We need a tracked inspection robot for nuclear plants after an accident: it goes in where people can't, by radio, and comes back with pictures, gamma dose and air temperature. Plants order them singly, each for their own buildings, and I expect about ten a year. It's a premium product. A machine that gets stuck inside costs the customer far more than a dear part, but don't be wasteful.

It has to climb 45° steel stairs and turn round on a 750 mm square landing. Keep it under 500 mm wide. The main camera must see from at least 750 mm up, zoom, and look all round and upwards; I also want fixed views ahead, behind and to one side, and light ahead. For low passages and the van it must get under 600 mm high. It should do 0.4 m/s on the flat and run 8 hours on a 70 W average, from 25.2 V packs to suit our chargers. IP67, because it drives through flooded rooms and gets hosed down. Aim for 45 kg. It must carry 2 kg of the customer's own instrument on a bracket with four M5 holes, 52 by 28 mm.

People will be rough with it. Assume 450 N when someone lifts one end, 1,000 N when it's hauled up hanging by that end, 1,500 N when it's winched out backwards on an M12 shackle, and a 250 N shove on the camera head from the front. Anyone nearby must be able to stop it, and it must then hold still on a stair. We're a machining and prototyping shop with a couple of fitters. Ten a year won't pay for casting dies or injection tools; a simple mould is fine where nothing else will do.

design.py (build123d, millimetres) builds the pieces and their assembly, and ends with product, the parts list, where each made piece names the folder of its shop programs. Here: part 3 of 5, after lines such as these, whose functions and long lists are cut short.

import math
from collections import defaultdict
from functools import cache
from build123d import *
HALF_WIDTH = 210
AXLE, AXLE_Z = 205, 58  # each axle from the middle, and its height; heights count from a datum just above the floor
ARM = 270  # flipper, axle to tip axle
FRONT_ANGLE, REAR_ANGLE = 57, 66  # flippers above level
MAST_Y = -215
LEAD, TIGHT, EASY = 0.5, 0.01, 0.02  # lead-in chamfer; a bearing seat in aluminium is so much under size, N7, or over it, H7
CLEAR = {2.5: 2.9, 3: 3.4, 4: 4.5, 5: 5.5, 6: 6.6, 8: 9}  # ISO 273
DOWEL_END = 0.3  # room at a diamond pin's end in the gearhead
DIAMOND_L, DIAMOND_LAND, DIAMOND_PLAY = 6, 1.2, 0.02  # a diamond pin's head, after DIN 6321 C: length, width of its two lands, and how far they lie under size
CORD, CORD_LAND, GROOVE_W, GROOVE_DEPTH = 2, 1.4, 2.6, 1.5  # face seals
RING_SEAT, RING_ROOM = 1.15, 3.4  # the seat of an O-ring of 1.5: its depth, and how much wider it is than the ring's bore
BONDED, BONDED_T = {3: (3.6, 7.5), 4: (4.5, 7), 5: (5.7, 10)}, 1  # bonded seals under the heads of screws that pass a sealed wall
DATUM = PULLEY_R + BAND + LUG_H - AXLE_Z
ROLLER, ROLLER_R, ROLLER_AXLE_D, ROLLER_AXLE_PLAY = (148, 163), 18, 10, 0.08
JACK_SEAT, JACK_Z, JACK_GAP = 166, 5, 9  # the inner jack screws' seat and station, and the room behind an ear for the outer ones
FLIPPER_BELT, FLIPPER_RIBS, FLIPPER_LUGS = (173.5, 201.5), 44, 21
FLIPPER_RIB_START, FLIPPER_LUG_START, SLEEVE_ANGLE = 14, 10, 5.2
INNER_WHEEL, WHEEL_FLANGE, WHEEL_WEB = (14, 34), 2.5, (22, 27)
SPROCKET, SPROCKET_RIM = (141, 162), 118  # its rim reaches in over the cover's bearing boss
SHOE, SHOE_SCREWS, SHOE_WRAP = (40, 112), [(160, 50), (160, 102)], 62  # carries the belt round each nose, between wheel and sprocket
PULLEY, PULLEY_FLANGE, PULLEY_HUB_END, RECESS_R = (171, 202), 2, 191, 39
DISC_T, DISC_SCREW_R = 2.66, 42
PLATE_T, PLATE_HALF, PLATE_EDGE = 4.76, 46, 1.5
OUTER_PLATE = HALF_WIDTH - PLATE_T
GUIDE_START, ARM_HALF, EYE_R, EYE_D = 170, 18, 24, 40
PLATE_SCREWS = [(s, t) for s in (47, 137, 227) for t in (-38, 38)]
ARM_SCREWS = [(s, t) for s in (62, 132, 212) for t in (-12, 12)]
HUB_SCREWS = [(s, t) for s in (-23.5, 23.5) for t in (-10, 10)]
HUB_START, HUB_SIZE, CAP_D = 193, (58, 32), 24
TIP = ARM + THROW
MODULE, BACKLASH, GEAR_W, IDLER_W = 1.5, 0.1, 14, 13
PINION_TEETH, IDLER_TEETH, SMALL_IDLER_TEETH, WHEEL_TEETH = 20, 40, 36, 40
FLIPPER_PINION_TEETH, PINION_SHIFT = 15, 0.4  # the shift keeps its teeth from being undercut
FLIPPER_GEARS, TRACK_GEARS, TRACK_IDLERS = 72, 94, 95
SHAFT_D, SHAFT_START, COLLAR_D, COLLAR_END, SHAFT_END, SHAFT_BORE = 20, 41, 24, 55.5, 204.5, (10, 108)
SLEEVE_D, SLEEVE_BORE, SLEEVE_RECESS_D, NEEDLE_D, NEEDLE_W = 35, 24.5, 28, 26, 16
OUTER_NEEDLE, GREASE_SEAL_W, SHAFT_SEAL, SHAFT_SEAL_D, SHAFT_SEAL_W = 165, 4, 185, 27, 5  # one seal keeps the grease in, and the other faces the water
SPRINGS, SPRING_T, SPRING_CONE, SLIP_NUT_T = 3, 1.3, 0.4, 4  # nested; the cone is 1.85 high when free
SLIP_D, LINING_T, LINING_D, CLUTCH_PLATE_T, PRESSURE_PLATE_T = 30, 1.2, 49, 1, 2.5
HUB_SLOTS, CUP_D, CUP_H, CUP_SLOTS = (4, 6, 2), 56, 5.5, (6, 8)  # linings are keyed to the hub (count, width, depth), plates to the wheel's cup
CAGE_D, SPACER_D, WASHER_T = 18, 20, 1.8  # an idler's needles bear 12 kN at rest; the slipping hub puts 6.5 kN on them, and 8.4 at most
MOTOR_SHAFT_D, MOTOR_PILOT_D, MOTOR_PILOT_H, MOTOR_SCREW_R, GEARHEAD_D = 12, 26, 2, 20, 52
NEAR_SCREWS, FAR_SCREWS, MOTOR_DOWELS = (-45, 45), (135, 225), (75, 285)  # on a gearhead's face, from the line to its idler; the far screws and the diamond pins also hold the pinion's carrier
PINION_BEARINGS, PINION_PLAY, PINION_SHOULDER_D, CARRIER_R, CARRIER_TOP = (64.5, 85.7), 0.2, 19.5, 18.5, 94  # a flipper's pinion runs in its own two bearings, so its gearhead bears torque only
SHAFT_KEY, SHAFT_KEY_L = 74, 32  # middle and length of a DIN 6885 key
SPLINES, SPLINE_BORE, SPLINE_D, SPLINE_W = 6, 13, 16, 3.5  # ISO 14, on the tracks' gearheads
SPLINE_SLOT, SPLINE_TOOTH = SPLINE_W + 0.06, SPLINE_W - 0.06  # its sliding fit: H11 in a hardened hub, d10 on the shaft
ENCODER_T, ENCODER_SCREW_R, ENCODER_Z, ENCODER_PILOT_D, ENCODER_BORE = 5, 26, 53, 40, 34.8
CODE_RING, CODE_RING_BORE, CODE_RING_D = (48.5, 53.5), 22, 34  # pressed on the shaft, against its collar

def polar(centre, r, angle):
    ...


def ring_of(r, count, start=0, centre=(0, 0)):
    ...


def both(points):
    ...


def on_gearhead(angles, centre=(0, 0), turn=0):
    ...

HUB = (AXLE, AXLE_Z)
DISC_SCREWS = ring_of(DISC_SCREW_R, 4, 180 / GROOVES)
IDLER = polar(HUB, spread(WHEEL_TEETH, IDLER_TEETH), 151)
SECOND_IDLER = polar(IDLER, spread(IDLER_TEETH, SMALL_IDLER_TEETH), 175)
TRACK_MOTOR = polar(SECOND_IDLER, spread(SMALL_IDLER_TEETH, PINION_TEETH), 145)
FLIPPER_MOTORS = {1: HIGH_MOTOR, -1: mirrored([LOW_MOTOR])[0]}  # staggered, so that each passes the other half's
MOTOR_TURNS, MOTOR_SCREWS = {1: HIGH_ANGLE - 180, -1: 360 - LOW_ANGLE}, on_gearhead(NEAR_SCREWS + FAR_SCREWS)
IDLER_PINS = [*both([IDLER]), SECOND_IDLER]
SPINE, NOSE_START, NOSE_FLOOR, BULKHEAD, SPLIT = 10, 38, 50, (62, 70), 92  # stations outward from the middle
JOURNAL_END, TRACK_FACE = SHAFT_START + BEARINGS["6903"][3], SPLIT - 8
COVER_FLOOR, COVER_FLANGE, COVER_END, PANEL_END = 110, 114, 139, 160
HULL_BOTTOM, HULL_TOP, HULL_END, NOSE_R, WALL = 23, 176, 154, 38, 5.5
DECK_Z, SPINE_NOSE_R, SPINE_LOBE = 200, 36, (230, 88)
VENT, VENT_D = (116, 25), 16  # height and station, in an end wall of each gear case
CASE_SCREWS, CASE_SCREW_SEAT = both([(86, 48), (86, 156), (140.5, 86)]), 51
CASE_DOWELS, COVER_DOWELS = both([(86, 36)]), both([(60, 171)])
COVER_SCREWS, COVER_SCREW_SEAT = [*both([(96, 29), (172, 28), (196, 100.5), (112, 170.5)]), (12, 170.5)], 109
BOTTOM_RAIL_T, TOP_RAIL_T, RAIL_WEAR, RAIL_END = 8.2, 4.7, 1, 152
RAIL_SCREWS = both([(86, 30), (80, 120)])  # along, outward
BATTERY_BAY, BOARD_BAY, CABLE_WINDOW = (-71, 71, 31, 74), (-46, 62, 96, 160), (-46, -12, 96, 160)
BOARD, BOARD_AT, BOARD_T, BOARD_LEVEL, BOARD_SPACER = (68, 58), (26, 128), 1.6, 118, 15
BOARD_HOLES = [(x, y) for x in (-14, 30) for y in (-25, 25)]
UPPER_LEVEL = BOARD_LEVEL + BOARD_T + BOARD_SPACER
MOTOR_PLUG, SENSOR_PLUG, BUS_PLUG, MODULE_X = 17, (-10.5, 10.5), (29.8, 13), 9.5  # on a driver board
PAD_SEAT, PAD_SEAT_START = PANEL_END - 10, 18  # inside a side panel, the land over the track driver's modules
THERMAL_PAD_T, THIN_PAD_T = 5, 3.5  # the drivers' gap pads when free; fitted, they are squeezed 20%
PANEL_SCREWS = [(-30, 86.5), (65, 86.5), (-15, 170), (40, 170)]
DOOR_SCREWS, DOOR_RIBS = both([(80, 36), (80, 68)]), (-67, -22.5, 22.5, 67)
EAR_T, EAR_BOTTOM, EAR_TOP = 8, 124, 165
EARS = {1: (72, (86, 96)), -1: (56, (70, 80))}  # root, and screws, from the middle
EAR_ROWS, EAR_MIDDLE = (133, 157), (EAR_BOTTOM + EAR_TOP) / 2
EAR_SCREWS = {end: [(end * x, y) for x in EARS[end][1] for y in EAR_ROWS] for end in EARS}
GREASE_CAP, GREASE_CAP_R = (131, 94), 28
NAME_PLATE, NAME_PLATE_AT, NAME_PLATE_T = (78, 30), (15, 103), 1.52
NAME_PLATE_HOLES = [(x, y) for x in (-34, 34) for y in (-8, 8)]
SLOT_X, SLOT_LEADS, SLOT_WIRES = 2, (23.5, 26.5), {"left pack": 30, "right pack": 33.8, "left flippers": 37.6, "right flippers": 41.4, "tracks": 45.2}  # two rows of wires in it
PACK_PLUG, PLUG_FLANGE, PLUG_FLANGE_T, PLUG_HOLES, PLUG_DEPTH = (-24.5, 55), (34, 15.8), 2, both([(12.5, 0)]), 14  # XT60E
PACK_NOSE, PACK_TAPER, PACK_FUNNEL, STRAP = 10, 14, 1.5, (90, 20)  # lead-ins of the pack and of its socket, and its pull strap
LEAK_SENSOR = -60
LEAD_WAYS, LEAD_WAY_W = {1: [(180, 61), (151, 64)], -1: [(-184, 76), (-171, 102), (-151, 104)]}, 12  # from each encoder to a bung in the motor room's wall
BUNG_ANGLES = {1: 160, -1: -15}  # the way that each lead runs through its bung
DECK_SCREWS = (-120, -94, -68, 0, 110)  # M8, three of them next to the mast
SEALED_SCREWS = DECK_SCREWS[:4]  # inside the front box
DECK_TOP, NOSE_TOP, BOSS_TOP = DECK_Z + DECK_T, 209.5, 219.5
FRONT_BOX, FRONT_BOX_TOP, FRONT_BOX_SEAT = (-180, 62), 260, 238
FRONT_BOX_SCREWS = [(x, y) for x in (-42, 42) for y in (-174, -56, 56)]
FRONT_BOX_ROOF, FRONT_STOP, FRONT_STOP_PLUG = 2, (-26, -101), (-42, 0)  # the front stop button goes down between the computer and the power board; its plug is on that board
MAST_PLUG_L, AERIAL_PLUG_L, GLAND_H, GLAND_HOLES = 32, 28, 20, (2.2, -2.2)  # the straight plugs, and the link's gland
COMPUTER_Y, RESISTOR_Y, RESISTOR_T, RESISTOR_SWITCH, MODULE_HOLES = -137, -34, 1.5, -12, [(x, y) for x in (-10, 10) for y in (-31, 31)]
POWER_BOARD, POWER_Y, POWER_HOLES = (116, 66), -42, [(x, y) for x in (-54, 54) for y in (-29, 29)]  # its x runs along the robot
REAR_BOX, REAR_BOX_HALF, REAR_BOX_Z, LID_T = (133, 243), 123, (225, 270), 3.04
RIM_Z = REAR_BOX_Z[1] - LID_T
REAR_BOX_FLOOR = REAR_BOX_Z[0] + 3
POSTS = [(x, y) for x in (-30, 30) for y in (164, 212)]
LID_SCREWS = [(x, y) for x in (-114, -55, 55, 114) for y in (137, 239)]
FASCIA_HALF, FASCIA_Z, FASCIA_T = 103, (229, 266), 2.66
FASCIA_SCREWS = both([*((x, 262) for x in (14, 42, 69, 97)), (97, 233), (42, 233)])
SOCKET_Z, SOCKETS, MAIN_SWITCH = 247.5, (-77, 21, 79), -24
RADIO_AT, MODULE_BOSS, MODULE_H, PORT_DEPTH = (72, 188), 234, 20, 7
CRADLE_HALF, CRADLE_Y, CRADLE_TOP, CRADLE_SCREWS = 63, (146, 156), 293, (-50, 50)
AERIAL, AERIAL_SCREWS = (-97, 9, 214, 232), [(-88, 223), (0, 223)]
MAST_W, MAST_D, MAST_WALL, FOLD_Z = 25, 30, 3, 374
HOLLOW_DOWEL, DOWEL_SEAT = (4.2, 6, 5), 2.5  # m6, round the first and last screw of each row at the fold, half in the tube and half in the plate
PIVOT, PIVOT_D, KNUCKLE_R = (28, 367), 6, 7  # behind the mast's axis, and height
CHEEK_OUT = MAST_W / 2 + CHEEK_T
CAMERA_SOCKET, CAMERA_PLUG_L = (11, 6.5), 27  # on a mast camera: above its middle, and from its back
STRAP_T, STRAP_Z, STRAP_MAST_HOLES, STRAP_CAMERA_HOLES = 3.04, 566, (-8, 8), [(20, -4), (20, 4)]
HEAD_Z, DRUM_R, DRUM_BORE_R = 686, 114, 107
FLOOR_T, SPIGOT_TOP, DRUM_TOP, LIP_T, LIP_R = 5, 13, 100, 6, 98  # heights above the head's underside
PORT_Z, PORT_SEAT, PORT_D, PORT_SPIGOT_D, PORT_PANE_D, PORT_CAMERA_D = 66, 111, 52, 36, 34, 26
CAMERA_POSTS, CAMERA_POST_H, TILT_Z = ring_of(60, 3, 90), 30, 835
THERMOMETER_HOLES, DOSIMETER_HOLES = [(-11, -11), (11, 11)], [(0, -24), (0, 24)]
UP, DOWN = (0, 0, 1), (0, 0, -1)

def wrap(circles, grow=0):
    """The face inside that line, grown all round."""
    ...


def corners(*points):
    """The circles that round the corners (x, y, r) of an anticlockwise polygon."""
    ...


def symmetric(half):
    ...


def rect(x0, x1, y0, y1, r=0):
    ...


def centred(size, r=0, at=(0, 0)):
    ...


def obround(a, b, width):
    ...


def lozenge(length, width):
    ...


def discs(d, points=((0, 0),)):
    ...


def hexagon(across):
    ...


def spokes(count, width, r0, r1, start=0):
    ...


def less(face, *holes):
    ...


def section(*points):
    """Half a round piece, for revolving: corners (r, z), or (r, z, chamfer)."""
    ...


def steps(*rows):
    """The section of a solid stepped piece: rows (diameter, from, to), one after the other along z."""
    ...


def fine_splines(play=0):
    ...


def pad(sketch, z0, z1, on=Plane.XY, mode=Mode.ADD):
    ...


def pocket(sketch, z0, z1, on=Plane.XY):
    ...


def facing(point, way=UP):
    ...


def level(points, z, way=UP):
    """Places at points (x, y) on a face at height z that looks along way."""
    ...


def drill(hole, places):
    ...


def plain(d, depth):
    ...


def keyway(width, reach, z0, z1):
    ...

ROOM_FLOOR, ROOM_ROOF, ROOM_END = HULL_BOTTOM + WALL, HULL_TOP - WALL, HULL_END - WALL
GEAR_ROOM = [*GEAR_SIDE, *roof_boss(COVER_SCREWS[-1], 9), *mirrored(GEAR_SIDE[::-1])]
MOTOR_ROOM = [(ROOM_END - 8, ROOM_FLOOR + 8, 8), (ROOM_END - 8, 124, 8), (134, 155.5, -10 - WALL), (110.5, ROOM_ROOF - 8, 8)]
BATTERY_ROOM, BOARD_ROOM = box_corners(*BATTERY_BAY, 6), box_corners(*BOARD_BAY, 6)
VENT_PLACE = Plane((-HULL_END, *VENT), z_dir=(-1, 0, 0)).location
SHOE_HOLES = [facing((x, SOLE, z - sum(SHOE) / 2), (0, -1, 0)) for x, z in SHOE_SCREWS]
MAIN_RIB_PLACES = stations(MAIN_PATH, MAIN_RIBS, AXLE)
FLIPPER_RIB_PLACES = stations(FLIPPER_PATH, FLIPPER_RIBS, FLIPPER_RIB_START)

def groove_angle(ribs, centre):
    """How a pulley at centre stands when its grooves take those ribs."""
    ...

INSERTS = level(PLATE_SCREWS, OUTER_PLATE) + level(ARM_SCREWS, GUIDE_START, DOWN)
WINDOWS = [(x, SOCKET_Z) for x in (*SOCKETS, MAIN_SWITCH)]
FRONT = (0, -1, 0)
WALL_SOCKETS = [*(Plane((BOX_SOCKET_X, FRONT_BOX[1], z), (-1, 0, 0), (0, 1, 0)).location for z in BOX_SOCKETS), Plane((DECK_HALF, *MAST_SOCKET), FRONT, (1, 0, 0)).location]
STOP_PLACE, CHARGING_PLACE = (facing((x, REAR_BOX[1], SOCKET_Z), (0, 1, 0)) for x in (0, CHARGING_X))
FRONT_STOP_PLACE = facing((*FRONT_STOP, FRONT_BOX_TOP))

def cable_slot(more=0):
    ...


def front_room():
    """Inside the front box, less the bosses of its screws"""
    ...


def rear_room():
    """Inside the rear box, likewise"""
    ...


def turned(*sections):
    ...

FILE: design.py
@cache
def make_circlip(groove, outside, thickness):
    with BuildPart() as part:
        pad(less(discs(outside), discs(groove), rect(0, outside, -0.1 * groove, 0.1 * groove)), 0, thickness)  # DIN 471
    return part.part


@cache
def make_key():
    with BuildPart() as part:
        pad(obround((0, 3 - SHAFT_KEY_L / 2), (0, SHAFT_KEY_L / 2 - 3), 6), 0, 6, Plane.YZ)  # DIN 6885 A
    return part.part


@cache
def make_lip_seal(bore, outside, width):
    a, b = bore / 2, outside / 2
    return turned(section((a, 0), (a + 1, 0), (a + 1, width - 1.5), (b - 1, width - 1.5), (b - 1, 0), (b, 0, 0.3), (b, width), (a, width)))  # DIN 3760


@cache
def make_o_ring(bore, cord):
    with BuildPart() as part:
        Torus((bore + cord) / 2, cord / 2)
    return part.part


def ring_along(face, d):
    with BuildPart() as part:
        path = face.wire()
        with BuildSketch(Plane(origin=path @ 0, z_dir=path % 0)):
            Circle(d / 2)
        sweep(path=path)
    return part.part


def cord(room):
    return ring_along(wrap(room, CORD_LAND + GROOVE_W / 2), CORD)


@cache
def make_slot_seal():
    return ring_along(cable_slot(3.5), 1.5)


@cache
def make_case_seal():
    return cord(symmetric(MOTOR_ROOM))


@cache
def make_cover_seal():
    return cord(GEAR_ROOM)


@cache
def make_panel_seal():
    return cord(BOARD_ROOM)


@cache
def make_door_seal():
    return cord(BATTERY_ROOM)


@cache
def make_front_seal():
    return cord(front_room())


@cache
def make_lid_seal():
    return cord(rear_room())


@cache
def make_bonded_seal(size):
    """A steel ring, which carries the screw's load, with a rubber lip inside; both are drawn as rubber"""
    a, b = (d / 2 for d in BONDED[size])
    return turned(section((a, -0.12), (a + 0.6, -0.12), (a + 0.7, 0), (b, 0), (b, BONDED_T), (a + 0.7, BONDED_T), (a + 0.6, BONDED_T + 0.12), (a, BONDED_T + 0.12)))


@cache
def make_lead_bung():
    with BuildPart() as part:
        pad(discs(LEAD_WAY_W), NOSE_FLOOR, BULKHEAD[1])
        pocket(discs(3.1, [(0, ENCODER_Z)]), -LEAD_WAY_W, LEAD_WAY_W, Plane.YZ)
    return part.part


@cache
def make_slot_potting():
    """It keeps the gas of a venting cell from the relays and fuses in the front box."""
    with BuildPart() as part:
        pad(less(cable_slot(), *(discs(d + 0.1, both([(SLOT_X, y) for y in rows])) for d, rows in ((3, SLOT_WIRES.values()), (2, SLOT_LEADS)))), DECK_Z + RING_SEAT + 1, DECK_TOP)
    return part.part


@cache
def make_spacer(size, length, stud, socket):
    """A hexagon spacer, tapped from above, with a stud below."""
    with BuildPart() as part:
        pad(hexagon({3: 5, 4: 7}[size]), 0, length)
        drill(plain(size, socket), level([(0, 0)], length))
        pad(discs(size), -stud, 0)
    return part.part


def gearmotor(*stages, dowels=()):
    """Gearhead, motor, brake and encoder as (diameter, length), behind the face at z = 0."""
    rows, z = [(MOTOR_PILOT_D - 0.04, 0, MOTOR_PILOT_H)], 0
    for d, length in stages:
        rows.insert(0, (d, z - length, z))
        z -= length
    with BuildPart() as part:
        revolve(steps(*rows), Axis.Z)
        drill(plain(SPLINE_D + 2.1, 17 + MOTOR_PILOT_H), level([(0, 0)], MOTOR_PILOT_H))
        drill(plain(4, 9), level(MOTOR_SCREWS, 0))
        if dowels:
            drill(plain(4, DIAMOND_L + DOWEL_END), level(dowels, 0))
    return part.part


@cache
def make_flipper_gearmotor():
    return gearmotor((GEARHEAD_D, 84), (43, 27), (40, 11), (34, 6), dowels=on_gearhead(MOTOR_DOWELS))


@cache
def make_track_gearmotor():
    return gearmotor((GEARHEAD_D, 65), (50, 80), (45, 20), (38, 10))


@cache
def make_flipper_gearmotor_shaft():
    with BuildPart() as part:
        revolve(steps((SPLINE_D + 2, -16.9, MOTOR_PILOT_H)), Axis.Z)
        pad(fine_splines(0.06), MOTOR_PILOT_H, 26)
    return part.part


@cache
def make_track_gearmotor_shaft():
    shoulder = TRACK_GEARS - TRACK_FACE
    clip = shoulder + GEAR_W
    with BuildPart() as part:
        revolve(steps((SPLINE_D + 2, -16.9, shoulder), (SPLINE_BORE - 0.02, shoulder, clip), (11.5, clip, clip + 1.1), (MOTOR_SHAFT_D, clip + 1.1, clip + 2.4)), Axis.Z)
        pad(spokes(SPLINES, SPLINE_TOOTH, SPLINE_BORE / 2 - 1, SPLINE_D / 2 - 0.2), shoulder, clip)  # ISO 14
    return part.part


def hub_keys(play=0):
    count, width, depth = HUB_SLOTS
    return spokes(count, width - play, SLIP_D / 2 - depth + play, SLIP_D / 2 + 1, 45)


@cache
def make_slip_hub():
    flange = FLIPPER_GEARS + GEAR_W + LINING_T
    with BuildPart() as part:
        revolve(section((SHAFT_D / 2, COLLAR_END, 0.3), (SLIP_D / 2, COLLAR_END), (SLIP_D / 2, flange), (LINING_D / 2, flange), (LINING_D / 2, SPLIT), (SHAFT_D / 2, SPLIT)), Axis.Z)
        keyway(6, SHAFT_D / 2 + 2.8, COLLAR_END, SPLIT)
        pocket(hub_keys(), COLLAR_END, flange)
    return part.part

@cache
def make_keyed_plate(thickness):
    with BuildPart() as part:
        pad(less(discs(LINING_D), less(discs(SLIP_D + 0.1), hub_keys(0.1))), 0, thickness)
    return part.part


@cache
def make_clutch_plate():
    with BuildPart() as part:
        pad(less(discs(LINING_D), discs(SLIP_D + 0.4)), 0, CLUTCH_PLATE_T)
        pad(spokes(*CUP_SLOTS, LINING_D / 2 - 1, CUP_D / 2 - 0.3), 0, CLUTCH_PLATE_T)
    return part.part


@cache
def make_disc_spring():
    under = [(SLIP_D / 2 + 0.1, 0), (16, 0), (23.6, SPRING_CONE), (LINING_D / 2, SPRING_CONE)]  # as set, 1.45 flatter than free
    return turned(section(*under, *((r, z + SPRING_T) for r, z in under[::-1])))


@cache
def make_encoder():
    with BuildPart() as part:
        pad(less(wrap([(0, ENCODER_SCREW_R, 4), (0, 0, 23), (0, -ENCODER_SCREW_R, 4), (0, 0, 23)]), discs(ENCODER_BORE), discs(CLEAR[3], ring_of(ENCODER_SCREW_R, 2, 90))), 0, ENCODER_T)
        pad(less(discs(ENCODER_PILOT_D - 0.04), discs(ENCODER_BORE)), JOURNAL_END + 0.2 - NOSE_FLOOR, 0)
    return part.part


PACK_END = PANEL_END - 8
XT60 = corners((-8, -4, 0.5), (5, -4, 0.5), (8, -1.5, 0.5), (8, 1.5, 0.5), (5, 4, 0.5), (-8, 4, 0.5))


@cache
def make_battery():
    x0, x1, y0, y1 = BATTERY_BAY
    body, recess = rect(x0 + 0.5, x1 - 0.5, y0, y1 - 0.7, 6), SPINE + PLUG_FLANGE_T + 3
    with BuildPart() as part:
        pad(body, SPINE + PACK_NOSE, PACK_END)
        extrude(part.faces().sort_by(Axis.Z)[0], PACK_NOSE, taper=PACK_TAPER)
        pocket(centred([size + 4 for size in PLUG_FLANGE], 3, PACK_PLUG), SPINE, recess)
        pocket(Pos(*PACK_PLUG) * wrap(XT60, 0.05), SPINE, SPINE + PLUG_DEPTH + 0.5)
        loft([Pos(*PACK_PLUG, recess + z) * wrap(XT60, 0.05 + out) for z, out in ((0, PACK_FUNNEL), (2 * PACK_FUNNEL, 0))], ruled=True, mode=Mode.SUBTRACT)
    return part.part


@cache
def make_battery_strap():
    """A loop of webbing on the pack's end; the door folds it flat."""
    (length, width), middle = STRAP, sum(BATTERY_BAY[2:]) / 2
    with BuildPart() as part:
        pad(centred(STRAP, at=(0, middle)), PACK_END, PACK_END + 2.8)
        pocket(centred((length - 2, width), at=(0, middle)), PACK_END, PACK_END + 1.8)
    return part.part


@cache
def make_battery_plug():
    with BuildPart() as part:
        pad(less(centred(PLUG_FLANGE, 3), discs(CLEAR[2.5], PLUG_HOLES)), 0, PLUG_FLANGE_T)
        pad(wrap(XT60), PLUG_FLANGE_T, PLUG_DEPTH)
        chamfer(part.faces().sort_by(Axis.Z)[-1].edges(), 0.4)
    return part.part


@cache
def make_battery_pad():
    middle = (0, sum(BATTERY_BAY[2:]) / 2)
    with BuildPart() as part:
        pad(less(centred((134, 36), 4, middle), centred((STRAP[0] + 4, STRAP[1] + 2), 1, middle)), 0, 4)
    return part.part


@cache
def make_block(length, width, height):
    with BuildPart() as part:
        pad(centred((length, width), 1), 0, height)
    return part.part


@cache
def make_brake_resistor():
    with BuildPart() as part:
        pad(less(centred((40, 60), 2), discs(CLEAR[4])), 0, RESISTOR_T)
        pad(centred((15, 5.4), 1, (0, RESISTOR_SWITCH)), RESISTOR_T, RESISTOR_T + 2.4)  # its thermal switch
    return part.part


@cache
def make_module(height, ports, on_top):
    """A cased electronic module on a base flange, with a row of sockets."""
    with BuildPart() as part:
        pad(less(centred((66, 70), 3), discs(CLEAR[3], MODULE_HOLES)), 0, 3)
        pad(centred((62, 54), 2), 3, height)
        for x in (12 * k - 6 * (ports - 1) for k in range(ports)):
            if on_top:
                pocket(centred((9, 8), at=(x, 0)), height - PORT_DEPTH, height)
            else:
                pocket(centred((9, 8), at=(x, SOCKET_Z - MODULE_BOSS)), 27 - PORT_DEPTH, 27, Plane.XZ)
    return part.part


@cache
def make_gland():
    with BuildPart() as part:
        revolve(section((3.25, -8), (6, -8), (6, 5.5), (8.3, 5.5), (8.3, 17), (6, 22), (3.25, 22)), Axis.Z)  # EN 62444, M12; the sealing ring in its collar is left out
        pad(less(hexagon(15), discs(10)), 0, 3.5)
    return part.part


@cache
def make_vent():
    """A membrane and a spring-loaded cap lie under its hood; they and its O-ring are left out"""
    with BuildPart() as part:
        revolve(section((6, -7), (VENT_D / 2, -7, LEAD), (VENT_D / 2, 5), (9, 5), (9, 13, 1.5), (0, 13), (0, 9), (6, 9)), Axis.Z)
        pad(less(hexagon(19), discs(VENT_D - 1)), 0, 5)
    return part.part


@cache
def make_grommet():
    return turned(section((4, -MAST_WALL - 1), (7.5, -MAST_WALL - 1), (7.5, -MAST_WALL), (6.5, -MAST_WALL), (6.5, 0), (8.5, 0), (8.5, 2, 1), (4, 2)))


@cache
def make_socket(body, behind, across, nose):
    """IEC 61076-2: a body that passes the wall, a hexagon over its O-ring, and a threaded nose."""
    with BuildPart() as part:
        revolve(steps((body, -behind, 0), (nose, 0, 12)), Axis.Z)
        pad(hexagon(across), 0, 4)
    return part.part


def plug(nose, *rows):
    with BuildPart() as part:
        revolve(steps(*rows), Axis.Z)
        drill(plain(nose, 8.6), level([(0, 0)], 0, DOWN))
    return part.part


@cache
def make_link_gland():
    """EN 62444, M16, with an insert for two cables."""
    with BuildPart() as part:
        revolve(section((0, -9), (8, -9), (8, 5), (9, 5), (9, GLAND_H, 2), (0, GLAND_H)), Axis.Z)
        pad(hexagon(20), 0, 4)
        pocket(discs(4.1, [(0, z) for z in GLAND_HOLES]), -9, GLAND_H)
    return part.part


@cache
def make_aerial_plug():
    return plug(12, (17, 0, 10), (11, 10, 16), (7, 16, AERIAL_PLUG_L))


@cache
def make_socket_cap():
    return plug(12, (19, 0, 14), (15, 14, 20))


@cache
def make_angled_plug(size, nut_d, knee, arm):
    """IEC 61076-2, M8 or M12: its cable leaves along +x."""
    with BuildPart() as part:
        add(plug(size, (nut_d, 0, size), (nut_d - 1, size, knee + nut_d / 2)))
        pad(discs(size, [(0, knee)]), 0, arm - 9, Plane.YZ)
        pad(discs(size * 3 / 4, [(0, knee)]), arm - 9, arm, Plane.YZ)
    return part.part


@cache
def make_mast_plug():
    """IEC 61076-2-104, M8, straight."""
    return plug(8, (10, 0, 10), (9, 10, 24), (7, 24, MAST_PLUG_L))


@cache
def make_main_switch():
    return turned(steps((15, -FASCIA_T - 22, -FASCIA_T - 6), (16, -FASCIA_T - 6, 0), (25, 0, 5), (18, 5, 10)))


@cache
def make_stop_button():
    """ISO 13850: a mushroom head for the palm"""
    return turned(section((0, -WALL - 22), (7.5, -WALL - 22), (7.5, -WALL - 6), (8, -WALL - 6), (8, 0), (12, 0), (12, 6), (8, 6), (8, 11), (16, 11), (16, 19, 4), (0, 19)))


@cache
def make_aerial():
    x0, x1, y0, y1 = AERIAL
    with BuildPart() as part:
        pad(rect(x0, x1, y0, y1, 4), 0, 9)
        chamfer(part.faces().sort_by(Axis.Z)[-1].edges(), 2.5)
        drill(plain(3, 6), level(AERIAL_SCREWS, 0, DOWN))
    return part.part


@cache
def make_pivot_pin():
    r, clip = PIVOT_D / 2 - 0.02, 2 * CHEEK_OUT + 0.1
    with BuildPart() as part:
        revolve(section((0, -2.5), (5, -2.5, LEAD), (5, 0), (r, 0), (r, clip), (2.5, clip), (2.5, clip + 0.8), (r, clip + 0.8), (r, clip + 2.5, LEAD), (0, clip + 2.5)), Axis.Z)  # groove for DIN 6799
    return part.part


@cache
def make_lock_pin():
    """Its head stands on z = 0. The two balls that lock it behind the far cheek are left out"""
    with BuildPart() as part:
        revolve(section((0, -46), (2.97, -46, 1), (2.97, 0), (5, 0), (5, 4), (4, 4), (4, 23, 1), (0, 23)), Axis.Z)
        with Locations(Location((10.5, 0, 22), (90, 0, 0))):
            Torus(11.5, 0.8)
    return part.part


@cache
def make_mast_camera():
    """Its back lies at z = 0, 1 from the mast."""
    with BuildPart() as part:
        pad(centred((MAST_W, 22), 2), 0, 25)
        revolve(section((0, 25), (9, 25), (9, 27), (7, 27), (6, 26), (0, 26.8)), Axis.Z)
        drill(plain(3, 6), [facing((x * MAST_W / 2, y, s - MAST_D / 2 - 1), (x, 0, 0)) for x in (-1, 1) for s, y in STRAP_CAMERA_HOLES])
        drill(plain(8, 6), [facing((0, CAMERA_SOCKET[0], CAMERA_SOCKET[1]), (0, 1, 0))])  # IEC 61076-2-104, M8
    return part.part


@cache
def make_camera_plug():
    return turned(steps((8, -5.5, 0), (10, 0, 7), (12, 7, 9), (9, 9, 18), (6, 18, CAMERA_PLUG_L)))


@cache
def make_cable_clip():
    with BuildPart() as part:
        pad(less(lozenge(15, 8), discs(CLEAR[3])), 0, 5)
    return part.part


@cache
def make_thermometer():
    with BuildPart() as part:
        pad(centred((28, 28), 3), -12, 0)
        revolve(section((0, -33), (14, -33, 3), (14, -12), (0, -12)), Axis.Z)
        drill(plain(3, 8), level(THERMOMETER_HOLES, 0))
    return part.part


@cache
def make_dosimeter():
    with BuildPart() as part:
        pad(centred((44, 60), 2), -25, 0)
        drill(plain(3, 8), level(DOSIMETER_HOLES, 0))
    return part.part


@cache
def make_port_camera():
    r = PORT_CAMERA_D / 2
    return turned(section((0, -28), (r, -28), (r, 2.5), (r - 3, 2.5), (r - 5, 0), (5, 0), (3, 1.6), (0, 2.2)))


@cache
def make_lamp_lens():
    return turned(section((3.5, 0), (9.5, 0), (9.5, 6, 0.8), (0, 6.6), (0, 2.5), (3.5, 2.5)))


CAMERA_Z, TURNTABLE_Z, TILT = SPIGOT_TOP + CAMERA_POST_H, 85, TILT_Z - HEAD_Z
BASE_SOCKET = (163, 58)  # angle and height


@cache
def make_camera_base():
    with BuildPart() as part:
        revolve(steps((132, CAMERA_Z, CAMERA_Z + 4), (104, CAMERA_Z + 4, TURNTABLE_Z - 0.5)), Axis.Z)
        drill(plain(30.1, 20), level([(0, 0)], TURNTABLE_Z - 0.5))
        drill(plain(CLEAR[4], 4), level(CAMERA_POSTS, CAMERA_Z + 4))
        pocket(centred((9, 8), at=(0, BASE_SOCKET[1])), 52 - PORT_DEPTH, 52, Plane.YZ.rotated((0, 0, BASE_SOCKET[0])))
    return part.part


@cache
def make_camera_yoke():
    with BuildPart() as part:
        revolve(section((0, TURNTABLE_Z - 20.4), (15, TURNTABLE_Z - 20.4), (15, TURNTABLE_Z), (50, TURNTABLE_Z), (44, TURNTABLE_Z + 14), (0, TURNTABLE_Z + 14)), Axis.Z)
        for side in (1, -1):
            pad(wrap([(-16, TURNTABLE_Z + 12, 5), (16, TURNTABLE_Z + 12, 5), (0, TILT, 15)]), 25.5, 38, Plane((0, 0, 0), (0, side, 0), (side, 0, 0)))
            with BuildSketch(Plane((0, 0, TILT), (side, 0, 0), (0, 0, side))):
                with BuildLine():
                    Polyline((58, 0), (25.5, 0), (25.5, 34), (32, 34))
                    ThreePointArc((32, 34), (51, 21), (58, 0))
                make_face()
            revolve(axis=Axis((0, 0, TILT), (1, 0, 0)))
        pocket(discs(16.1, [(0, TILT)]), -35, 35, Plane.YZ)
    return part.part


@cache
def make_camera_ball():
    """It looks along z and tilts about x."""
    with BuildPart() as part:
        pad(discs(68), -25, 25, Plane.YZ)
        fillet(part.edges().filter_by(GeomType.CIRCLE), 5)
        pad(discs(16), -34.9, 34.9, Plane.YZ)
        revolve(section((0, 0), (24.5, 0), (24.5, 42, 2), (0, 42)), Axis.Z)
        drill(plain(41, 4), level([(0, 0)], 42))
    return part.part


@cache
def make_camera_lens():
    return turned(section((0, 38), (20.5, 38), (20.5, 42), (17, 42), (14, 40), (8, 41.3), (0, 41.8)))


# ---------------------------------------------------------------- putting it together
places, bodies, joins, order = defaultdict(list), defaultdict(list), [], []
joints, couples, drives, cables = [], [], [], []
HALVES = {"left": Plane.YZ.location, "right": Rot(0, 0, 180) * Plane.YZ.location}
GROUND, MAST, HEAD = Pos(0, 0, DATUM), Pos(0, MAST_Y, 0), Pos(0, MAST_Y, HEAD_Z)
FLIP = Rot(180, 0, 0)


def point(place, *at):
    return [round(v, 3) for v in (GROUND * place * Pos(*at)).position]


def way(place, *direction):
    return [round(b - a, 3) for a, b in zip(point(place, 0, 0, 0), point(place, *direction))]


def put(piece, body, *where):
    names = [f"{piece}-{len(places[piece]) + k + 1}" for k in range(len(where))]
    places[piece] += [GROUND * place for place in where]
    bodies[body] += names
    return names


def bring(steps, copies, come, travel):
    steps.append({"put": copies, "from": come, "travel": travel})
    return copies[0]


def fit(steps, piece, body, where, travel, come=None):
    """Puts copies in, each along its own z unless another way is given."""
    where = where if isinstance(where, list) else [where]
    copies, ways = put(piece, body, *where), [come or way(place, 0, 0, 1) for place in where]
    for one in dict.fromkeys(map(tuple, ways)):
        bring(steps, [copy for copy, other in zip(copies, ways) if tuple(other) == one], list(one), travel)
    return copies[0]


def screws(steps, size, body, frame, where):
    return fit(steps, size, body, [frame * place for place in where], int(size.rpartition("x")[2]) + 2)


def sealed_screws(steps, size, body, frame, where):
    """Each with a bonded seal under its head."""
    fit(steps, "Bonded seal " + size.split()[-1].partition("x")[0], body, [frame * place for place in where], 5)
    screws(steps, size, body, frame, [place * Pos(0, 0, BONDED_T) for place in where])


def group(steps, name, own, come, travel):
    steps.append({"group": name, "steps": own})
    bring(steps, ["@" + name], come, travel)


def bearing(steps, size, shaft_body, seat_body, place, come, travel=30):
    rings = put(f"Bearing {size} inner", shaft_body, place) + put(f"Bearing {size} outer", seat_body, place)
    bring(steps, rings, come, travel)
    return rings


def hinge(name, on, place, **more):
    joints.append({"name": name, "type": "hinge", "on": on, "moves": name, "at": point(place, 0, 0, 0), "axis": [1, 0, 0], **more})


def meshing(driver, driver_teeth, angle, at, count):
    """How a gear at `at` stands when it meshes with one that stands at angle."""
    line = math.degrees(math.atan2(at[1] - driver[1], at[0] - driver[0]))
    return line + 180 + 180 / count - (angle - line) * driver_teeth / count


def corner_of(side, end):
    """The corner's name, its flipper's angle and its sleeve's angle in that half's frame."""
    front = (side == "right") == (end > 0)
    lift = FRONT_ANGLE if front else REAR_ANGLE
    return f"{'front' if front else 'rear'} {side}", lift if end > 0 else 180 - lift, SLEEVE_ANGLE if end > 0 else 180 - SLEEVE_ANGLE


def gear_train(name, end, angle, *gears):
    """The idlers and the pinion (centre, teeth) of one drive, from the axle on: (body, centre, teeth, angle)."""
    train = [(name, (end * AXLE, AXLE_Z), WHEEL_TEETH, angle)]
    for k, (at, count) in enumerate(gears, 1):
        train.append((f"{name} idler {k}" if k < len(gears) else f"{name} motor", at, count, meshing(*train[-1][1:], at, count)))
    return train


def build_middle():
    frame = HALVES["left"]
    plate = fit(order, "Centre plate", "hull", frame, 10)
    for copy in put("Dowel 5x36", "hull", *(frame * Pos(*at, -18) for at in CASE_DOWELS)):
        joins.append([bring(order, [copy], [1, 0, 0], 40), plate, "press"])
    joins.append([fit(order, "Leak sensor", "hull", facing((0, LEAK_SENSOR, ROOM_FLOOR)), 10), plate, "glue"])
    fit(order, "Stub axle", "hull", [frame * Pos(*at) for at in both([HUB])], 60)
    for side, frame in HALVES.items():
        out, socket = way(frame, 0, 0, 1), frame * Pos(*PACK_PLUG, SPINE)
        fit(order, "Battery plug", "hull", socket, 10)  # the pack slides onto it
        screws(order, "Button screw M2.5x5", "hull", socket, level(PLUG_HOLES, PLUG_FLANGE_T))
        for end in (1, -1):
            name, axle, own = corner_of(side, end)[0] + " wheel", frame * Pos(end * AXLE, AXLE_Z), []
            fit(order, "Wheel spacer", "hull", axle * Pos(0, 0, SPINE), 40)
            wheel = fit(own, "Inner wheel", name, axle * Rot(0, 0, groove_angle(MAIN_RIB_PLACES, (end * AXLE, AXLE_Z))), 10)
            for z, come in ((WHEEL_WEB[0] - 7, way(frame, 0, 0, -1)), (WHEEL_WEB[1], out)):
                joins.append([bearing(own, "6804", "hull", name, axle * Pos(0, 0, z), come)[1], wheel, "press"])
            group(order, name, own, out, 40)
            fit(order, "Circlip 20", "hull", axle * Pos(0, 0, WHEEL_WEB[1] + 7), 10)
            hinge(name, "hull", axle * Pos(0, 0, sum(WHEEL_WEB) / 2))
            belted[side].append((name, wheel))


def build_gear_case(side, frame):
    out, inward, own = way(frame, 0, 0, 1), way(frame, 0, 0, -1), []
    trains = {end: gear_train(corner_of(side, end)[0] + " flipper", end, corner_of(side, end)[1], ((end * IDLER[0], IDLER[1]), IDLER_TEETH), (at, FLIPPER_PINION_TEETH)) for end, at in FLIPPER_MOTORS.items()}
    trains[0] = gear_train(f"{side} track", 1, corner_of(side, 1)[2], (IDLER, IDLER_TEETH), (SECOND_IDLER, SMALL_IDLER_TEETH), (TRACK_MOTOR, PINION_TEETH))
    case = fit(own, "Gear case", "hull", frame, 10)
    fit(own, "Case seal", "hull", frame * Pos(0, 0, SPINE + GROOVE_DEPTH / 2), 10, inward)
    fit(own, "Battery vent", "hull", frame * VENT_PLACE, 10)
    for end, at in FLIPPER_MOTORS.items():
        joins.append([bearing(own, "6903", trains[end][-1][0], "hull", frame * Pos(*at, PINION_BEARINGS[0]), out)[1], case, "press"])
        for angle in MOTOR_DOWELS:  # the pilot centres the gearhead; the pins' lands face round it, and take only its torque
            pin = frame * Pos(*at, BULKHEAD[0] - DIAMOND_L) * Rot(0, 0, MOTOR_TURNS[end] + angle) * Pos(MOTOR_SCREW_R, 0)
            joins.append([fit(own, "Diamond pin 4x20", "hull", pin, 40), case, "press"])
    for key, train in trains.items():
        kind, face, heads = ("Flipper", BULKHEAD[0], on_gearhead(NEAR_SCREWS)) if key else ("Track", TRACK_FACE, MOTOR_SCREWS)
        body, at, _, angle = train[-1]
        place = frame * Pos(*at, face) * Rot(0, 0, MOTOR_TURNS.get(key, 0))
        motor = put(f"{kind} gearmotor", "hull", place) + put(f"{kind} gearmotor shaft", body, frame * Pos(*at, face) * Rot(0, 0, angle))
        bring(own, motor, inward, 120)
        screws(own, "Cap screw M4x10", "hull", place, level(heads, 3.6))
        drives.append({"joint": train[0][0], "by": motor, "brake": True, **({"rated": 50, "peak": 80, "speed": 28} if key else {"rated": 12, "peak": 25, "speed": 640})})
    for end in (1, -1):
        axle = frame * Pos(end * AXLE, AXLE_Z)
        joins.append([bearing(own, "6903", trains[end][0][0], "hull", axle * Pos(0, 0, SHAFT_START), out, 60)[1], case, "press"])
        fit(own, "Absolute encoder", "hull", axle * Pos(0, 0, NOSE_FLOOR), 60)
        screws(own, "Cap screw M3x10", "hull", axle, level(ring_of(ENCODER_SCREW_R, 2, 90), NOSE_FLOOR + ENCODER_T))
        joins.append([fit(own, "Lead bung", "hull", frame * Pos(*LEAD_WAYS[end][-1]) * Rot(0, 0, BUNG_ANGLES[end]), 50), case, "glue"])  # it keeps the grease from the motors
    for piece, at in zip(("Dowel 4x12", "Diamond pin 4x12"), COVER_DOWELS):  # the first locates the cover, and the second only clocks it
        joins.append([fit(own, piece, "hull", frame * Pos(*at, SPLIT + DIAMOND_L) * FLIP, 15, out), case, "press"])
    group(order, f"{side} case", own, out, 200)
    screws(order, "Cap screw M5x50", "hull", frame, level(CASE_SCREWS, CASE_SCREW_SEAT))
    return trains


def build_gears(side, frame, trains):
    out, inward, wheels = way(frame, 0, 0, 1), way(frame, 0, 0, -1), {}
    for end in (1, -1):
        flipper, at, _, angle = trains[end][0]
        axle, bench, own = frame * Pos(*at) * Rot(0, 0, angle), [], []
        hinge(flipper, "hull", axle * Pos(0, 0, COVER_END), range=[-180, 180])
        shaft = fit(bench, "Flipper shaft", flipper, axle, 10)
        joins.append([fit(bench, "Encoder ring", flipper, axle * Pos(0, 0, CODE_RING[0]), 20, inward), shaft, "press"])
        fit(bench, "Key 6x6x32", flipper, axle * Pos(SHAFT_D / 2 - 3.5, 0, SHAFT_KEY), 8, way(axle, 1, 0, 0))
        group(order, flipper + " shaft", bench, out, 70)
        fit(own, "Slip hub", flipper, axle, 10)
        fit(own, "Friction lining", flipper, axle * Pos(0, 0, FLIPPER_GEARS + GEAR_W), 35, inward)
        wheels[end] = fit(own, "Flipper wheel", flipper, axle * Pos(0, 0, FLIPPER_GEARS), 35, inward)
        z, lining, springs = FLIPPER_GEARS, ("Friction lining", LINING_T), [("Disc spring", SPRING_T + SPRING_CONE * (k == 0)) for k in range(SPRINGS)]
        for piece, thickness in (*[lining, ("Clutch plate", CLUTCH_PLATE_T)] * 2, lining, ("Pressure plate", PRESSURE_PLATE_T), *springs, ("Slip hub nut", SLIP_NUT_T)):
            z -= thickness
            fit(own, piece, flipper, axle * Pos(0, 0, z), 20, inward)
        group(order, flipper + " slip hub", own, out, 160)
        fit(order, "Thrust washer", flipper, axle * Pos(0, 0, SPLIT), 125)
    pins = [frame * Pos(*at) for at in IDLER_PINS]
    fit(order, "Idler pin", "hull", pins, 40)
    fit(order, "Idler washer", "hull", [pin * Pos(0, 0, BULKHEAD[1]) for pin in pins], 50)

    def gears(key, z):
        before, driver = trains[key][0], wheels[key]
        for gear in trains[key][1:]:
            body, at, count, angle = gear
            axle = frame * Pos(*at) * Rot(0, 0, angle)
            if gear != trains[key][-1]:
                fit(order, "Needle cage", body, axle * Pos(0, 0, z), 50)
                copy = fit(order, "Idler" if count == IDLER_TEETH else "Small idler", body, axle * Pos(0, 0, z), 50)
            elif key:
                copy, own, place = fit(order, "Flipper pinion", body, axle, 40), [], frame * Pos(*at) * Rot(0, 0, MOTOR_TURNS[key])
                carrier = fit(own, "Pinion carrier", "hull", place, 10)
                joins.append([bearing(own, "6903", body, "hull", place * Pos(0, 0, PINION_BEARINGS[1]), inward)[1], carrier, "press"])
                group(order, body + " carrier", own, out, 30)
                screws(order, "Cap screw M4x35", "hull", place, level(on_gearhead(FAR_SCREWS), CARRIER_TOP - 4.4))
            else:
                copy = fit(order, "Pinion", body, axle * Pos(0, 0, TRACK_GEARS), 40)
                fit(order, "Circlip 12", body, axle * Pos(0, 0, TRACK_GEARS + GEAR_W), 10)
            hinge(body, "hull", axle * Pos(0, 0, z + IDLER_W / 2))
            couples.append({"follows": body, "drive": before[0], "ratio": -before[2] / count, "between": [copy, driver]})
            before, driver = gear, copy

    for end in (1, -1):
        gears(end, FLIPPER_GEARS)
    for piece, pin, z in zip(("Short idler spacer", "Long idler spacer", "Long idler spacer"), pins, (FLIPPER_GEARS + IDLER_W, FLIPPER_GEARS + IDLER_W, BULKHEAD[1] + WASHER_T)):
        fit(order, piece, "hull", pin * Pos(0, 0, z), 50)
    for end in (1, -1):
        name, own = sleeve_body(side, end), []
        axle = frame * Pos(end * AXLE, AXLE_Z) * Rot(0, 0, corner_of(side, end)[2])
        copy = sleeves[name] = fit(own, "Drive sleeve" if end > 0 else "Idle sleeve", name, axle, 10)
        joins.append([fit(own, "Needle bearing", name, axle * Pos(0, 0, TRACK_GEARS), 25, inward), copy, "press"])
        joins.append([fit(own, "Needle bearing", name, axle * Pos(0, 0, OUTER_NEEDLE), 30), copy, "press"])
        joins.append([fit(own, "Grease seal", name, axle * Pos(0, 0, OUTER_NEEDLE + NEEDLE_W), 15), copy, "press"])
        joins.append([fit(own, "Shaft seal", name, axle * Pos(0, 0, SHAFT_SEAL + SHAFT_SEAL_W) * FLIP, 10, out), copy, "press"])
        for z in (COVER_FLOOR, COVER_FLOOR + 10):  # pressed by their inner rings; the cover slides over the outer ones
            joins.append([bearing(own, "6907", name, "hull", axle * Pos(0, 0, z), out, 90)[0], copy, "press"])
        group(order, name + " sleeve", own, out, 125)
        hinge(name, "hull", axle * Pos(0, 0, COVER_FLOOR + 10))
    wheels[0] = sleeves[sleeve_body(side, 1)]
    gears(0, TRACK_IDLERS)
    fit(order, "Idler washer", "hull", [pin * Pos(0, 0, COVER_FLOOR - WASHER_T) for pin in pins], 15)


def sleeve_body(side, end):
    return f"{side} track" if end > 0 else f"{side} idle sleeve"


def build_cover(side, frame):
    fit(order, "Cover seal", "hull", frame * Pos(0, 0, SPLIT - GROOVE_DEPTH / 2), 125)
    cover = fit(order, "Case cover", "hull", frame, 125)
    screws(order, "Cap screw M4x25", "hull", frame, level(COVER_SCREWS, COVER_SCREW_SEAT))
    for end in (1, -1):
        axle = frame * Pos(end * AXLE, AXLE_Z)
        joins.append([fit(order, "Sleeve seal", "hull", axle * Pos(0, 0, COVER_END) * FLIP, 80, way(frame, 0, 0, 1)), cover, "press"])  # it faces the water, and the sealed bearings behind it keep the grease in
        shoe = frame * Pos(0, 0, sum(SHOE) / 2) * Rot(0, 90 - 90 * end, 0)
        fit(order, "Nose shoe", "hull", shoe, 60, way(shoe, *polar((0, 0), 1, (SHOE_WRAP - 90) / 2), 0))
        screws(order, "Sunk screw M4x14", "hull", shoe, [hole * Pos(0, 0, -RAIL_WEAR) for hole in SHOE_HOLES])
    cap = frame * Pos(*GREASE_CAP, COVER_END)
    fit(order, "Cap seal", "hull", cap * Pos(0, 0, -GROOVE_DEPTH / 2), 10)
    fit(order, "Grease cap", "hull", cap, 20)
    for piece, thickness, size, plane in (("Bottom rail", BOTTOM_RAIL_T, "M4x14", Plane((0, HULL_BOTTOM, 0), (1, 0, 0), FRONT)), ("Top rail", TOP_RAIL_T, "M4x10", Plane((0, HULL_TOP, 0), (-1, 0, 0), (0, 1, 0)))):
        fit(order, piece, "hull", frame * plane.location, 20)
        screws(order, "Sunk screw " + size, "hull", frame * plane.location, level(RAIL_SCREWS, thickness - RAIL_WEAR))
    bay = frame * Pos(*BOARD_AT)
    fit(order, "Short spacer", "hull", [bay * Pos(*at, COVER_FLANGE) for at in BOARD_HOLES], 30)
    joins.append([fit(order, "Thermal pad", "hull", bay * Pos(MODULE_X, 0, COVER_FLANGE), 30), cover, "glue"])
    fit(order, "Driver board", "hull", bay * Pos(0, 0, BOARD_LEVEL), 30)
    if side == "left":
        screws(order, "Button screw M3x4", "hull", bay, level(BOARD_HOLES, BOARD_LEVEL + BOARD_T))
    else:  # the tracks' driver stands over the flippers'
        fit(order, "Long spacer", "hull", [bay * Pos(*at, BOARD_LEVEL + BOARD_T) for at in BOARD_HOLES], 30)
        fit(order, "Driver board", "hull", bay * Pos(0, 0, UPPER_LEVEL), 30)
        screws(order, "Button screw M3x6", "hull", bay, level(BOARD_HOLES, UPPER_LEVEL + BOARD_T))


def build_side(side, frame):
    out, inward, own = way(frame, 0, 0, 1), way(frame, 0, 0, -1), []
    panel = fit(own, "Side panel", "hull", frame, 10)
    for y in (-MOTOR_PLUG, MOTOR_PLUG) * (side == "right"):  # from the track driver's modules to the panel
        joins.append([fit(own, "Thin pad", "hull", frame * Pos(BOARD_AT[0] + MODULE_X, BOARD_AT[1] + y, PAD_SEAT - THIN_PAD_T), 20, inward), panel, "glue"])
    fit(own, "Panel seal", "hull", frame * Pos(0, 0, COVER_END + GROOVE_DEPTH / 2), 10, inward)
    plate = frame * Pos(*NAME_PLATE_AT, PANEL_END - NAME_PLATE_T)
    fit(own, "Name plate", "hull", plate, 10)
    screws(own, "Button screw M2.5x5", "hull", plate, level(NAME_PLATE_HOLES, NAME_PLATE_T))
    group(order, f"{side} panel", own, out, 30)
    screws(order, "Cap screw M4x25", "hull", frame, level(PANEL_SCREWS, PANEL_END - 4.4))
    for end, piece in ((1, "Short ear"), (-1, "Long ear")):
        name, place, own = corner_of(side, end)[0] + " roller", frame * Pos(end * ROLLER[0], ROLLER[1], SPINE + 0.4), []
        fit(order, "Roller axle", "hull", frame * Pos(end * ROLLER[0], ROLLER[1]), 170)
        screws(order, "Cap screw M4x25", "hull", frame, [facing((end * JACK_SEAT, ROLLER[1], JACK_Z), (end, 0, 0))])
        belted[side].append((name, fit(order, "Roller", name, place, 160)))
        hinge(name, "hull", place * Pos(0, 0, 70))
        fit(own, piece, "hull", frame * Pos(0, 0, PANEL_END - EAR_T), 10)
        screws(own, "Hex screw M3x20", "hull", frame, [facing((end * (EARS[end][0] - JACK_GAP + 2), EAR_MIDDLE, PANEL_END - EAR_T / 2), (-end, 0, 0))])  # its head bears on the panel
        group(order, name + " ear", own, out, 20)
        screws(order, "Cap screw M4x25", "hull", frame, level(EAR_SCREWS[end], PANEL_END - 4.4))
    bring(order, put("Battery", "hull", frame) + put("Battery strap", "hull", frame), out, 150)
    own = []
    door = fit(own, "Battery door", "hull", frame, 10)
    fit(own, "Door seal", "hull", frame * Pos(0, 0, COVER_END + GROOVE_DEPTH / 2), 10, inward)
    joins.append([fit(own, "Battery pad", "hull", frame * Pos(0, 0, PACK_END - 1), 20, inward), door, "glue"])
    group(order, f"{side} door", own, out, 30)
    screws(order, "Cap screw M3x25", "hull", frame, level(DOOR_SCREWS, PANEL_END - 3.4))


def disc(piece, body, pulley, z):
    fit(order, piece, body, pulley * Pos(0, 0, z), 60)
    screws(order, "Sunk screw M3x8", body, pulley, level(DISC_SCREWS, z + DISC_T))


def fit_belt(kind, body, place, come, travel):
    cloth, cords, rubber = (put(f"{kind} {layer}", body, place) for layer in ("facing", "cords", "belt"))
    joins.extend([*rubber, *insert, "overmould"] for insert in (cloth, cords))
    group(order, rubber[0], [{"put": cloth}, {"put": cords, "in_place": "wound"}, {"put": rubber, "in_place": "poured"}], come, travel)
    return [*rubber, *cloth]


def build_track(side, frame):
    axles, sprockets = {end: frame * Pos(end * AXLE, AXLE_Z) * Rot(0, 0, corner_of(side, end)[2]) for end in (1, -1)}, {}
    for end, axle in axles.items():
        body = sleeve_body(side, end)
        sprockets[end] = fit(order, "Sprocket", body, axle, 95)
    layers = fit_belt("Main", "hull", frame, way(frame, 0, 0, 1), 200)
    for end, axle in axles.items():
        disc("Sprocket disc", sleeve_body(side, end), axle, SPROCKET[1])
    for body, copy in [(sleeve_body(side, -1), sprockets[-1]), *belted[side]]:
        couples.extend({"follows": body, "drive": sleeve_body(side, 1), "between": [copy, sprockets[1]], "belt": layer} for layer in layers)
    for end, axle in axles.items():
        build_flipper(side, end, frame, axle)

def build_flipper(side, end, frame, sleeve):
    corner, angle, _ = corner_of(side, end)
    flipper, tip, driver = corner + " flipper", corner + " tip", sleeve_body(side, end)
    out, inward, arm = way(frame, 0, 0, 1), way(frame, 0, 0, -1), frame * Pos(end * AXLE, AXLE_Z) * Rot(0, 0, angle)
    fit(order, "Arm bush", flipper, arm, 50)
    own, inner = [], arm * Pos(0, 0, GUIDE_START) * FLIP
    fit(own, "Belt guide", flipper, arm, 10)
    fit(own, "Insert M3", flipper, [arm * place for place in INSERTS], 12)
    fit(own, "Inner arm", flipper, inner, 10)
    screws(own, "Sunk screw M3x12", flipper, inner, level(ARM_SCREWS, PLATE_T))
    fit(own, "Tip axle", flipper, arm * Pos(TIP, 0), 40)
    screws(own, "Sunk screw M5x12", flipper, inner, level([(TIP, 0)], PLATE_T))
    group(order, corner + " arm", own, out, 50)
    root = fit(order, "Root pulley", driver, sleeve, 50)
    hand = 1 if side == "right" else -1  # the belt lies either way round
    own, pulley = [], arm * Pos(ARM, 0) * Rot(0, 0, hand * groove_angle(FLIPPER_RIB_PLACES, (ARM, 0)))
    wheel = fit(own, "Tip pulley", tip, pulley, 10)
    for z, come in ((PULLEY[0], inward), (PULLEY_HUB_END - 8, out)):
        joins.append([bearing(own, "6000", flipper, tip, pulley * Pos(0, 0, z), come)[1], wheel, "press"])
    group(order, tip, own, out, 50)
    layers = fit_belt("Flipper", flipper, arm * Pos(0, 0, sum(FLIPPER_BELT) / 2) * Rot(90 - 90 * hand, 0, 0), out, 50)
    disc("Pulley disc", driver, sleeve, PULLEY[1])
    disc("Pulley disc", tip, pulley, PULLEY[1])
    fit(order, "Thrust washer", flipper, arm * Pos(0, 0, HUB_START - 1.8), 25)
    fit(order, "Flipper hub", flipper, arm, 25)
    fit(order, "Outer plate", flipper, arm * Pos(0, 0, OUTER_PLATE), 20)
    screws(order, "Hub screw M5x12", flipper, arm, level(HUB_SCREWS, HALF_WIDTH))
    screws(order, "Sunk screw M3x12", flipper, arm, level(PLATE_SCREWS, HALF_WIDTH))
    fit(order, "Shaft cap", flipper, arm * Pos(0, 0, OUTER_PLATE), 10)
    screws(order, "Sunk screw M6x16", flipper, arm, level([(0, 0)], HALF_WIDTH))
    fit(order, "Tip cap", flipper, arm * Pos(TIP, 0), 25)
    hinge(tip, flipper, pulley * Pos(0, 0, PULLEY[0] + 10))
    couples.extend({"follows": tip, "drive": driver, "between": [wheel, root], "belt": layer} for layer in layers)


def module(steps, piece, body, place):
    fit(steps, piece, body, place, 50)
    screws(steps, "Cap screw M3x8", body, place, level(MODULE_HOLES, 3))


POWER = Pos(0, POWER_Y, BOSS_TOP) * Rot(0, 0, 90)


def build_deck():
    here = Location()
    for piece, row in (("Slot seal", [0]), ("Deck seal", SEALED_SCREWS)):
        fit(order, piece, "hull", [Pos(0, y, DECK_Z + RING_SEAT / 2) for y in row], 10)
    deck = fit(order, "Deck", "hull", here, 30)
    screws(order, "Sunk screw M8x30", "hull", here, level([(0, y) for y in DECK_SCREWS], DECK_TOP))
    potting = put("Slot potting", "hull", here)
    order.append({"put": potting, "in_place": "poured"})
    joins.append([*potting, deck, "glue"])
    module(order, "Computer", "hull", Pos(0, COMPUTER_Y, DECK_TOP))
    fit(order, "Brake resistor", "hull", Pos(0, RESISTOR_Y, DECK_TOP), 20)
    screws(order, "Button screw M4x8", "hull", here, level([(0, RESISTOR_Y)], DECK_TOP + RESISTOR_T))
    fit(order, "Power board", "hull", POWER, 30)
    screws(order, "Button screw M3x6", "hull", POWER, level(POWER_HOLES, BOARD_T))
    own = []
    fit(own, "Front box", "hull", here, 10)
    fit(own, "Front seal", "hull", Pos(0, 0, DECK_TOP + GROOVE_DEPTH / 2), 10, list(DOWN))
    for kind, place in zip(("Power", "Data", "Mast"), WALL_SOCKETS):
        fit(own, f"{kind} socket", "hull", place, 12)
    fit(own, "Stop button", "hull", FRONT_STOP_PLACE, 35)
    fit(own, "Panel nut M16", "hull", FRONT_STOP_PLACE * Pos(0, 0, -FRONT_BOX_ROOF) * FLIP, 30)
    group(order, "front box", own, list(UP), 60)
    screws(order, "Box screw M4x30", "hull", here, level(FRONT_BOX_SCREWS, FRONT_BOX_SEAT))
    for kind, place in zip(("Power", "Data", "Mast tail"), WALL_SOCKETS):
        fit(order, f"{kind} plug", "hull", place * Pos(0, 0, 4), 10)
    fit(order, "Box post", "hull", level(POSTS, BOSS_TOP), 20)
    own, plate, fascia = [], [], Plane.XZ.offset(-REAR_BOX[0]).location
    fit(own, "Rear box", "hull", here, 10)
    for piece, size, place in (("Stop button", 16, STOP_PLACE), ("Charging socket", 12, CHARGING_PLACE)):
        fit(own, piece, "hull", place, 35)
        fit(own, f"Panel nut M{size}", "hull", place * Pos(0, 0, -WALL) * FLIP, 25)
    fit(own, "Window seal", "hull", [fascia * Pos(*at, -RING_SEAT / 2) for at in WINDOWS], 10)
    fit(plate, "Fascia", "hull", fascia, 10)
    for piece, nut, at in zip(("Link gland", "Test port", "Aerial socket", "Main switch"), ("Gland nut", "Panel nut M12", "Panel nut M12", "Panel nut M16"), WINDOWS):
        fit(plate, piece, "hull", fascia * Pos(*at, FASCIA_T), 30)
        fit(plate, nut, "hull", fascia * Pos(*at) * FLIP, 25)
    group(own, "fascia", plate, list(FRONT), 26)
    screws(own, "Button screw M3x6", "hull", fascia, level(FASCIA_SCREWS, FASCIA_T))
    group(order, "rear box", own, list(UP), 60)
    sealed_screws(order, "Cap screw M5x20", "hull", here, level(POSTS, REAR_BOX_FLOOR))
    module(order, "Radio", "hull", Pos(*RADIO_AT, MODULE_BOSS))
    for piece, x in zip(("Socket cap", "Aerial plug"), SOCKETS[1:]):
        fit(order, piece, "hull", fascia * Pos(x, SOCKET_Z, FASCIA_T + 4), 10)
    fit(order, "Socket cap", "hull", CHARGING_PLACE * Pos(0, 0, 4), 10)
    fit(order, "Lid seal", "hull", Pos(0, 0, RIM_Z - GROOVE_DEPTH / 2), 10)
    own, lid = [], Pos(0, 0, RIM_Z)
    fit(own, "Lid", "hull", lid, 10)
    fit(own, "Cradle", "hull", Plane.XZ.offset(-CRADLE_Y[1]).location, 10, list(UP))
    sealed_screws(own, "Button screw M4x14", "hull", lid, level([(x, sum(CRADLE_Y) / 2) for x in CRADLE_SCREWS], 0, DOWN))
    fit(own, "Aerial", "hull", Pos(0, 0, REAR_BOX_Z[1]), 10)
    sealed_screws(own, "Button screw M3x8", "hull", lid, level(AERIAL_SCREWS, 0, DOWN))
    group(order, "lid", own, list(UP), 20)
    screws(order, "Box screw M3x8", "hull", lid, level(LID_SCREWS, LID_T))


def gussets(steps, piece, body, z, upward):
    """Both angles of a pair, front and rear."""
    for side in (-1, 1):
        fit(steps, piece, body, MAST * Plane((0, side * MAST_D / 2, z), (-side * upward, 0, 0), (0, side, 0)).location, 10)


def nut_bars(steps, body, where, come):
    """Behind the lowest screw of each row; their carrier is pushed in from the nearer end of the tube."""
    upright, own = [Plane(place.position, Vector(UP).cross(out := Plane(place).z_dir), out).location for place in where], []
    carrier = fit(own, "Nut carrier", body, MAST * Pos(0, 0, where[0].position.Z), 10)
    fit(own, "Nut bar", body, [MAST * place for place in upright], 10)
    group(steps, carrier, own, list(come), 75)


def dowelled(steps, piece, body, place, seats):
    """A plate of the fold, with its hollow dowels pressed in; the seats lie on the tube's face."""
    own, out = [], way(MAST * seats[0], 0, 0, 1)
    plate = fit(own, piece, body, MAST * place, 10)
    for copy in put("Hollow dowel", body, *(MAST * at * Pos(0, 0, DOWEL_SEAT - HOLLOW_DOWEL[2]) for at in seats)):
        joins.append([bring(own, [copy], [-v for v in out], 10), plate, "press"])
    group(steps, plate, own, out, 10)
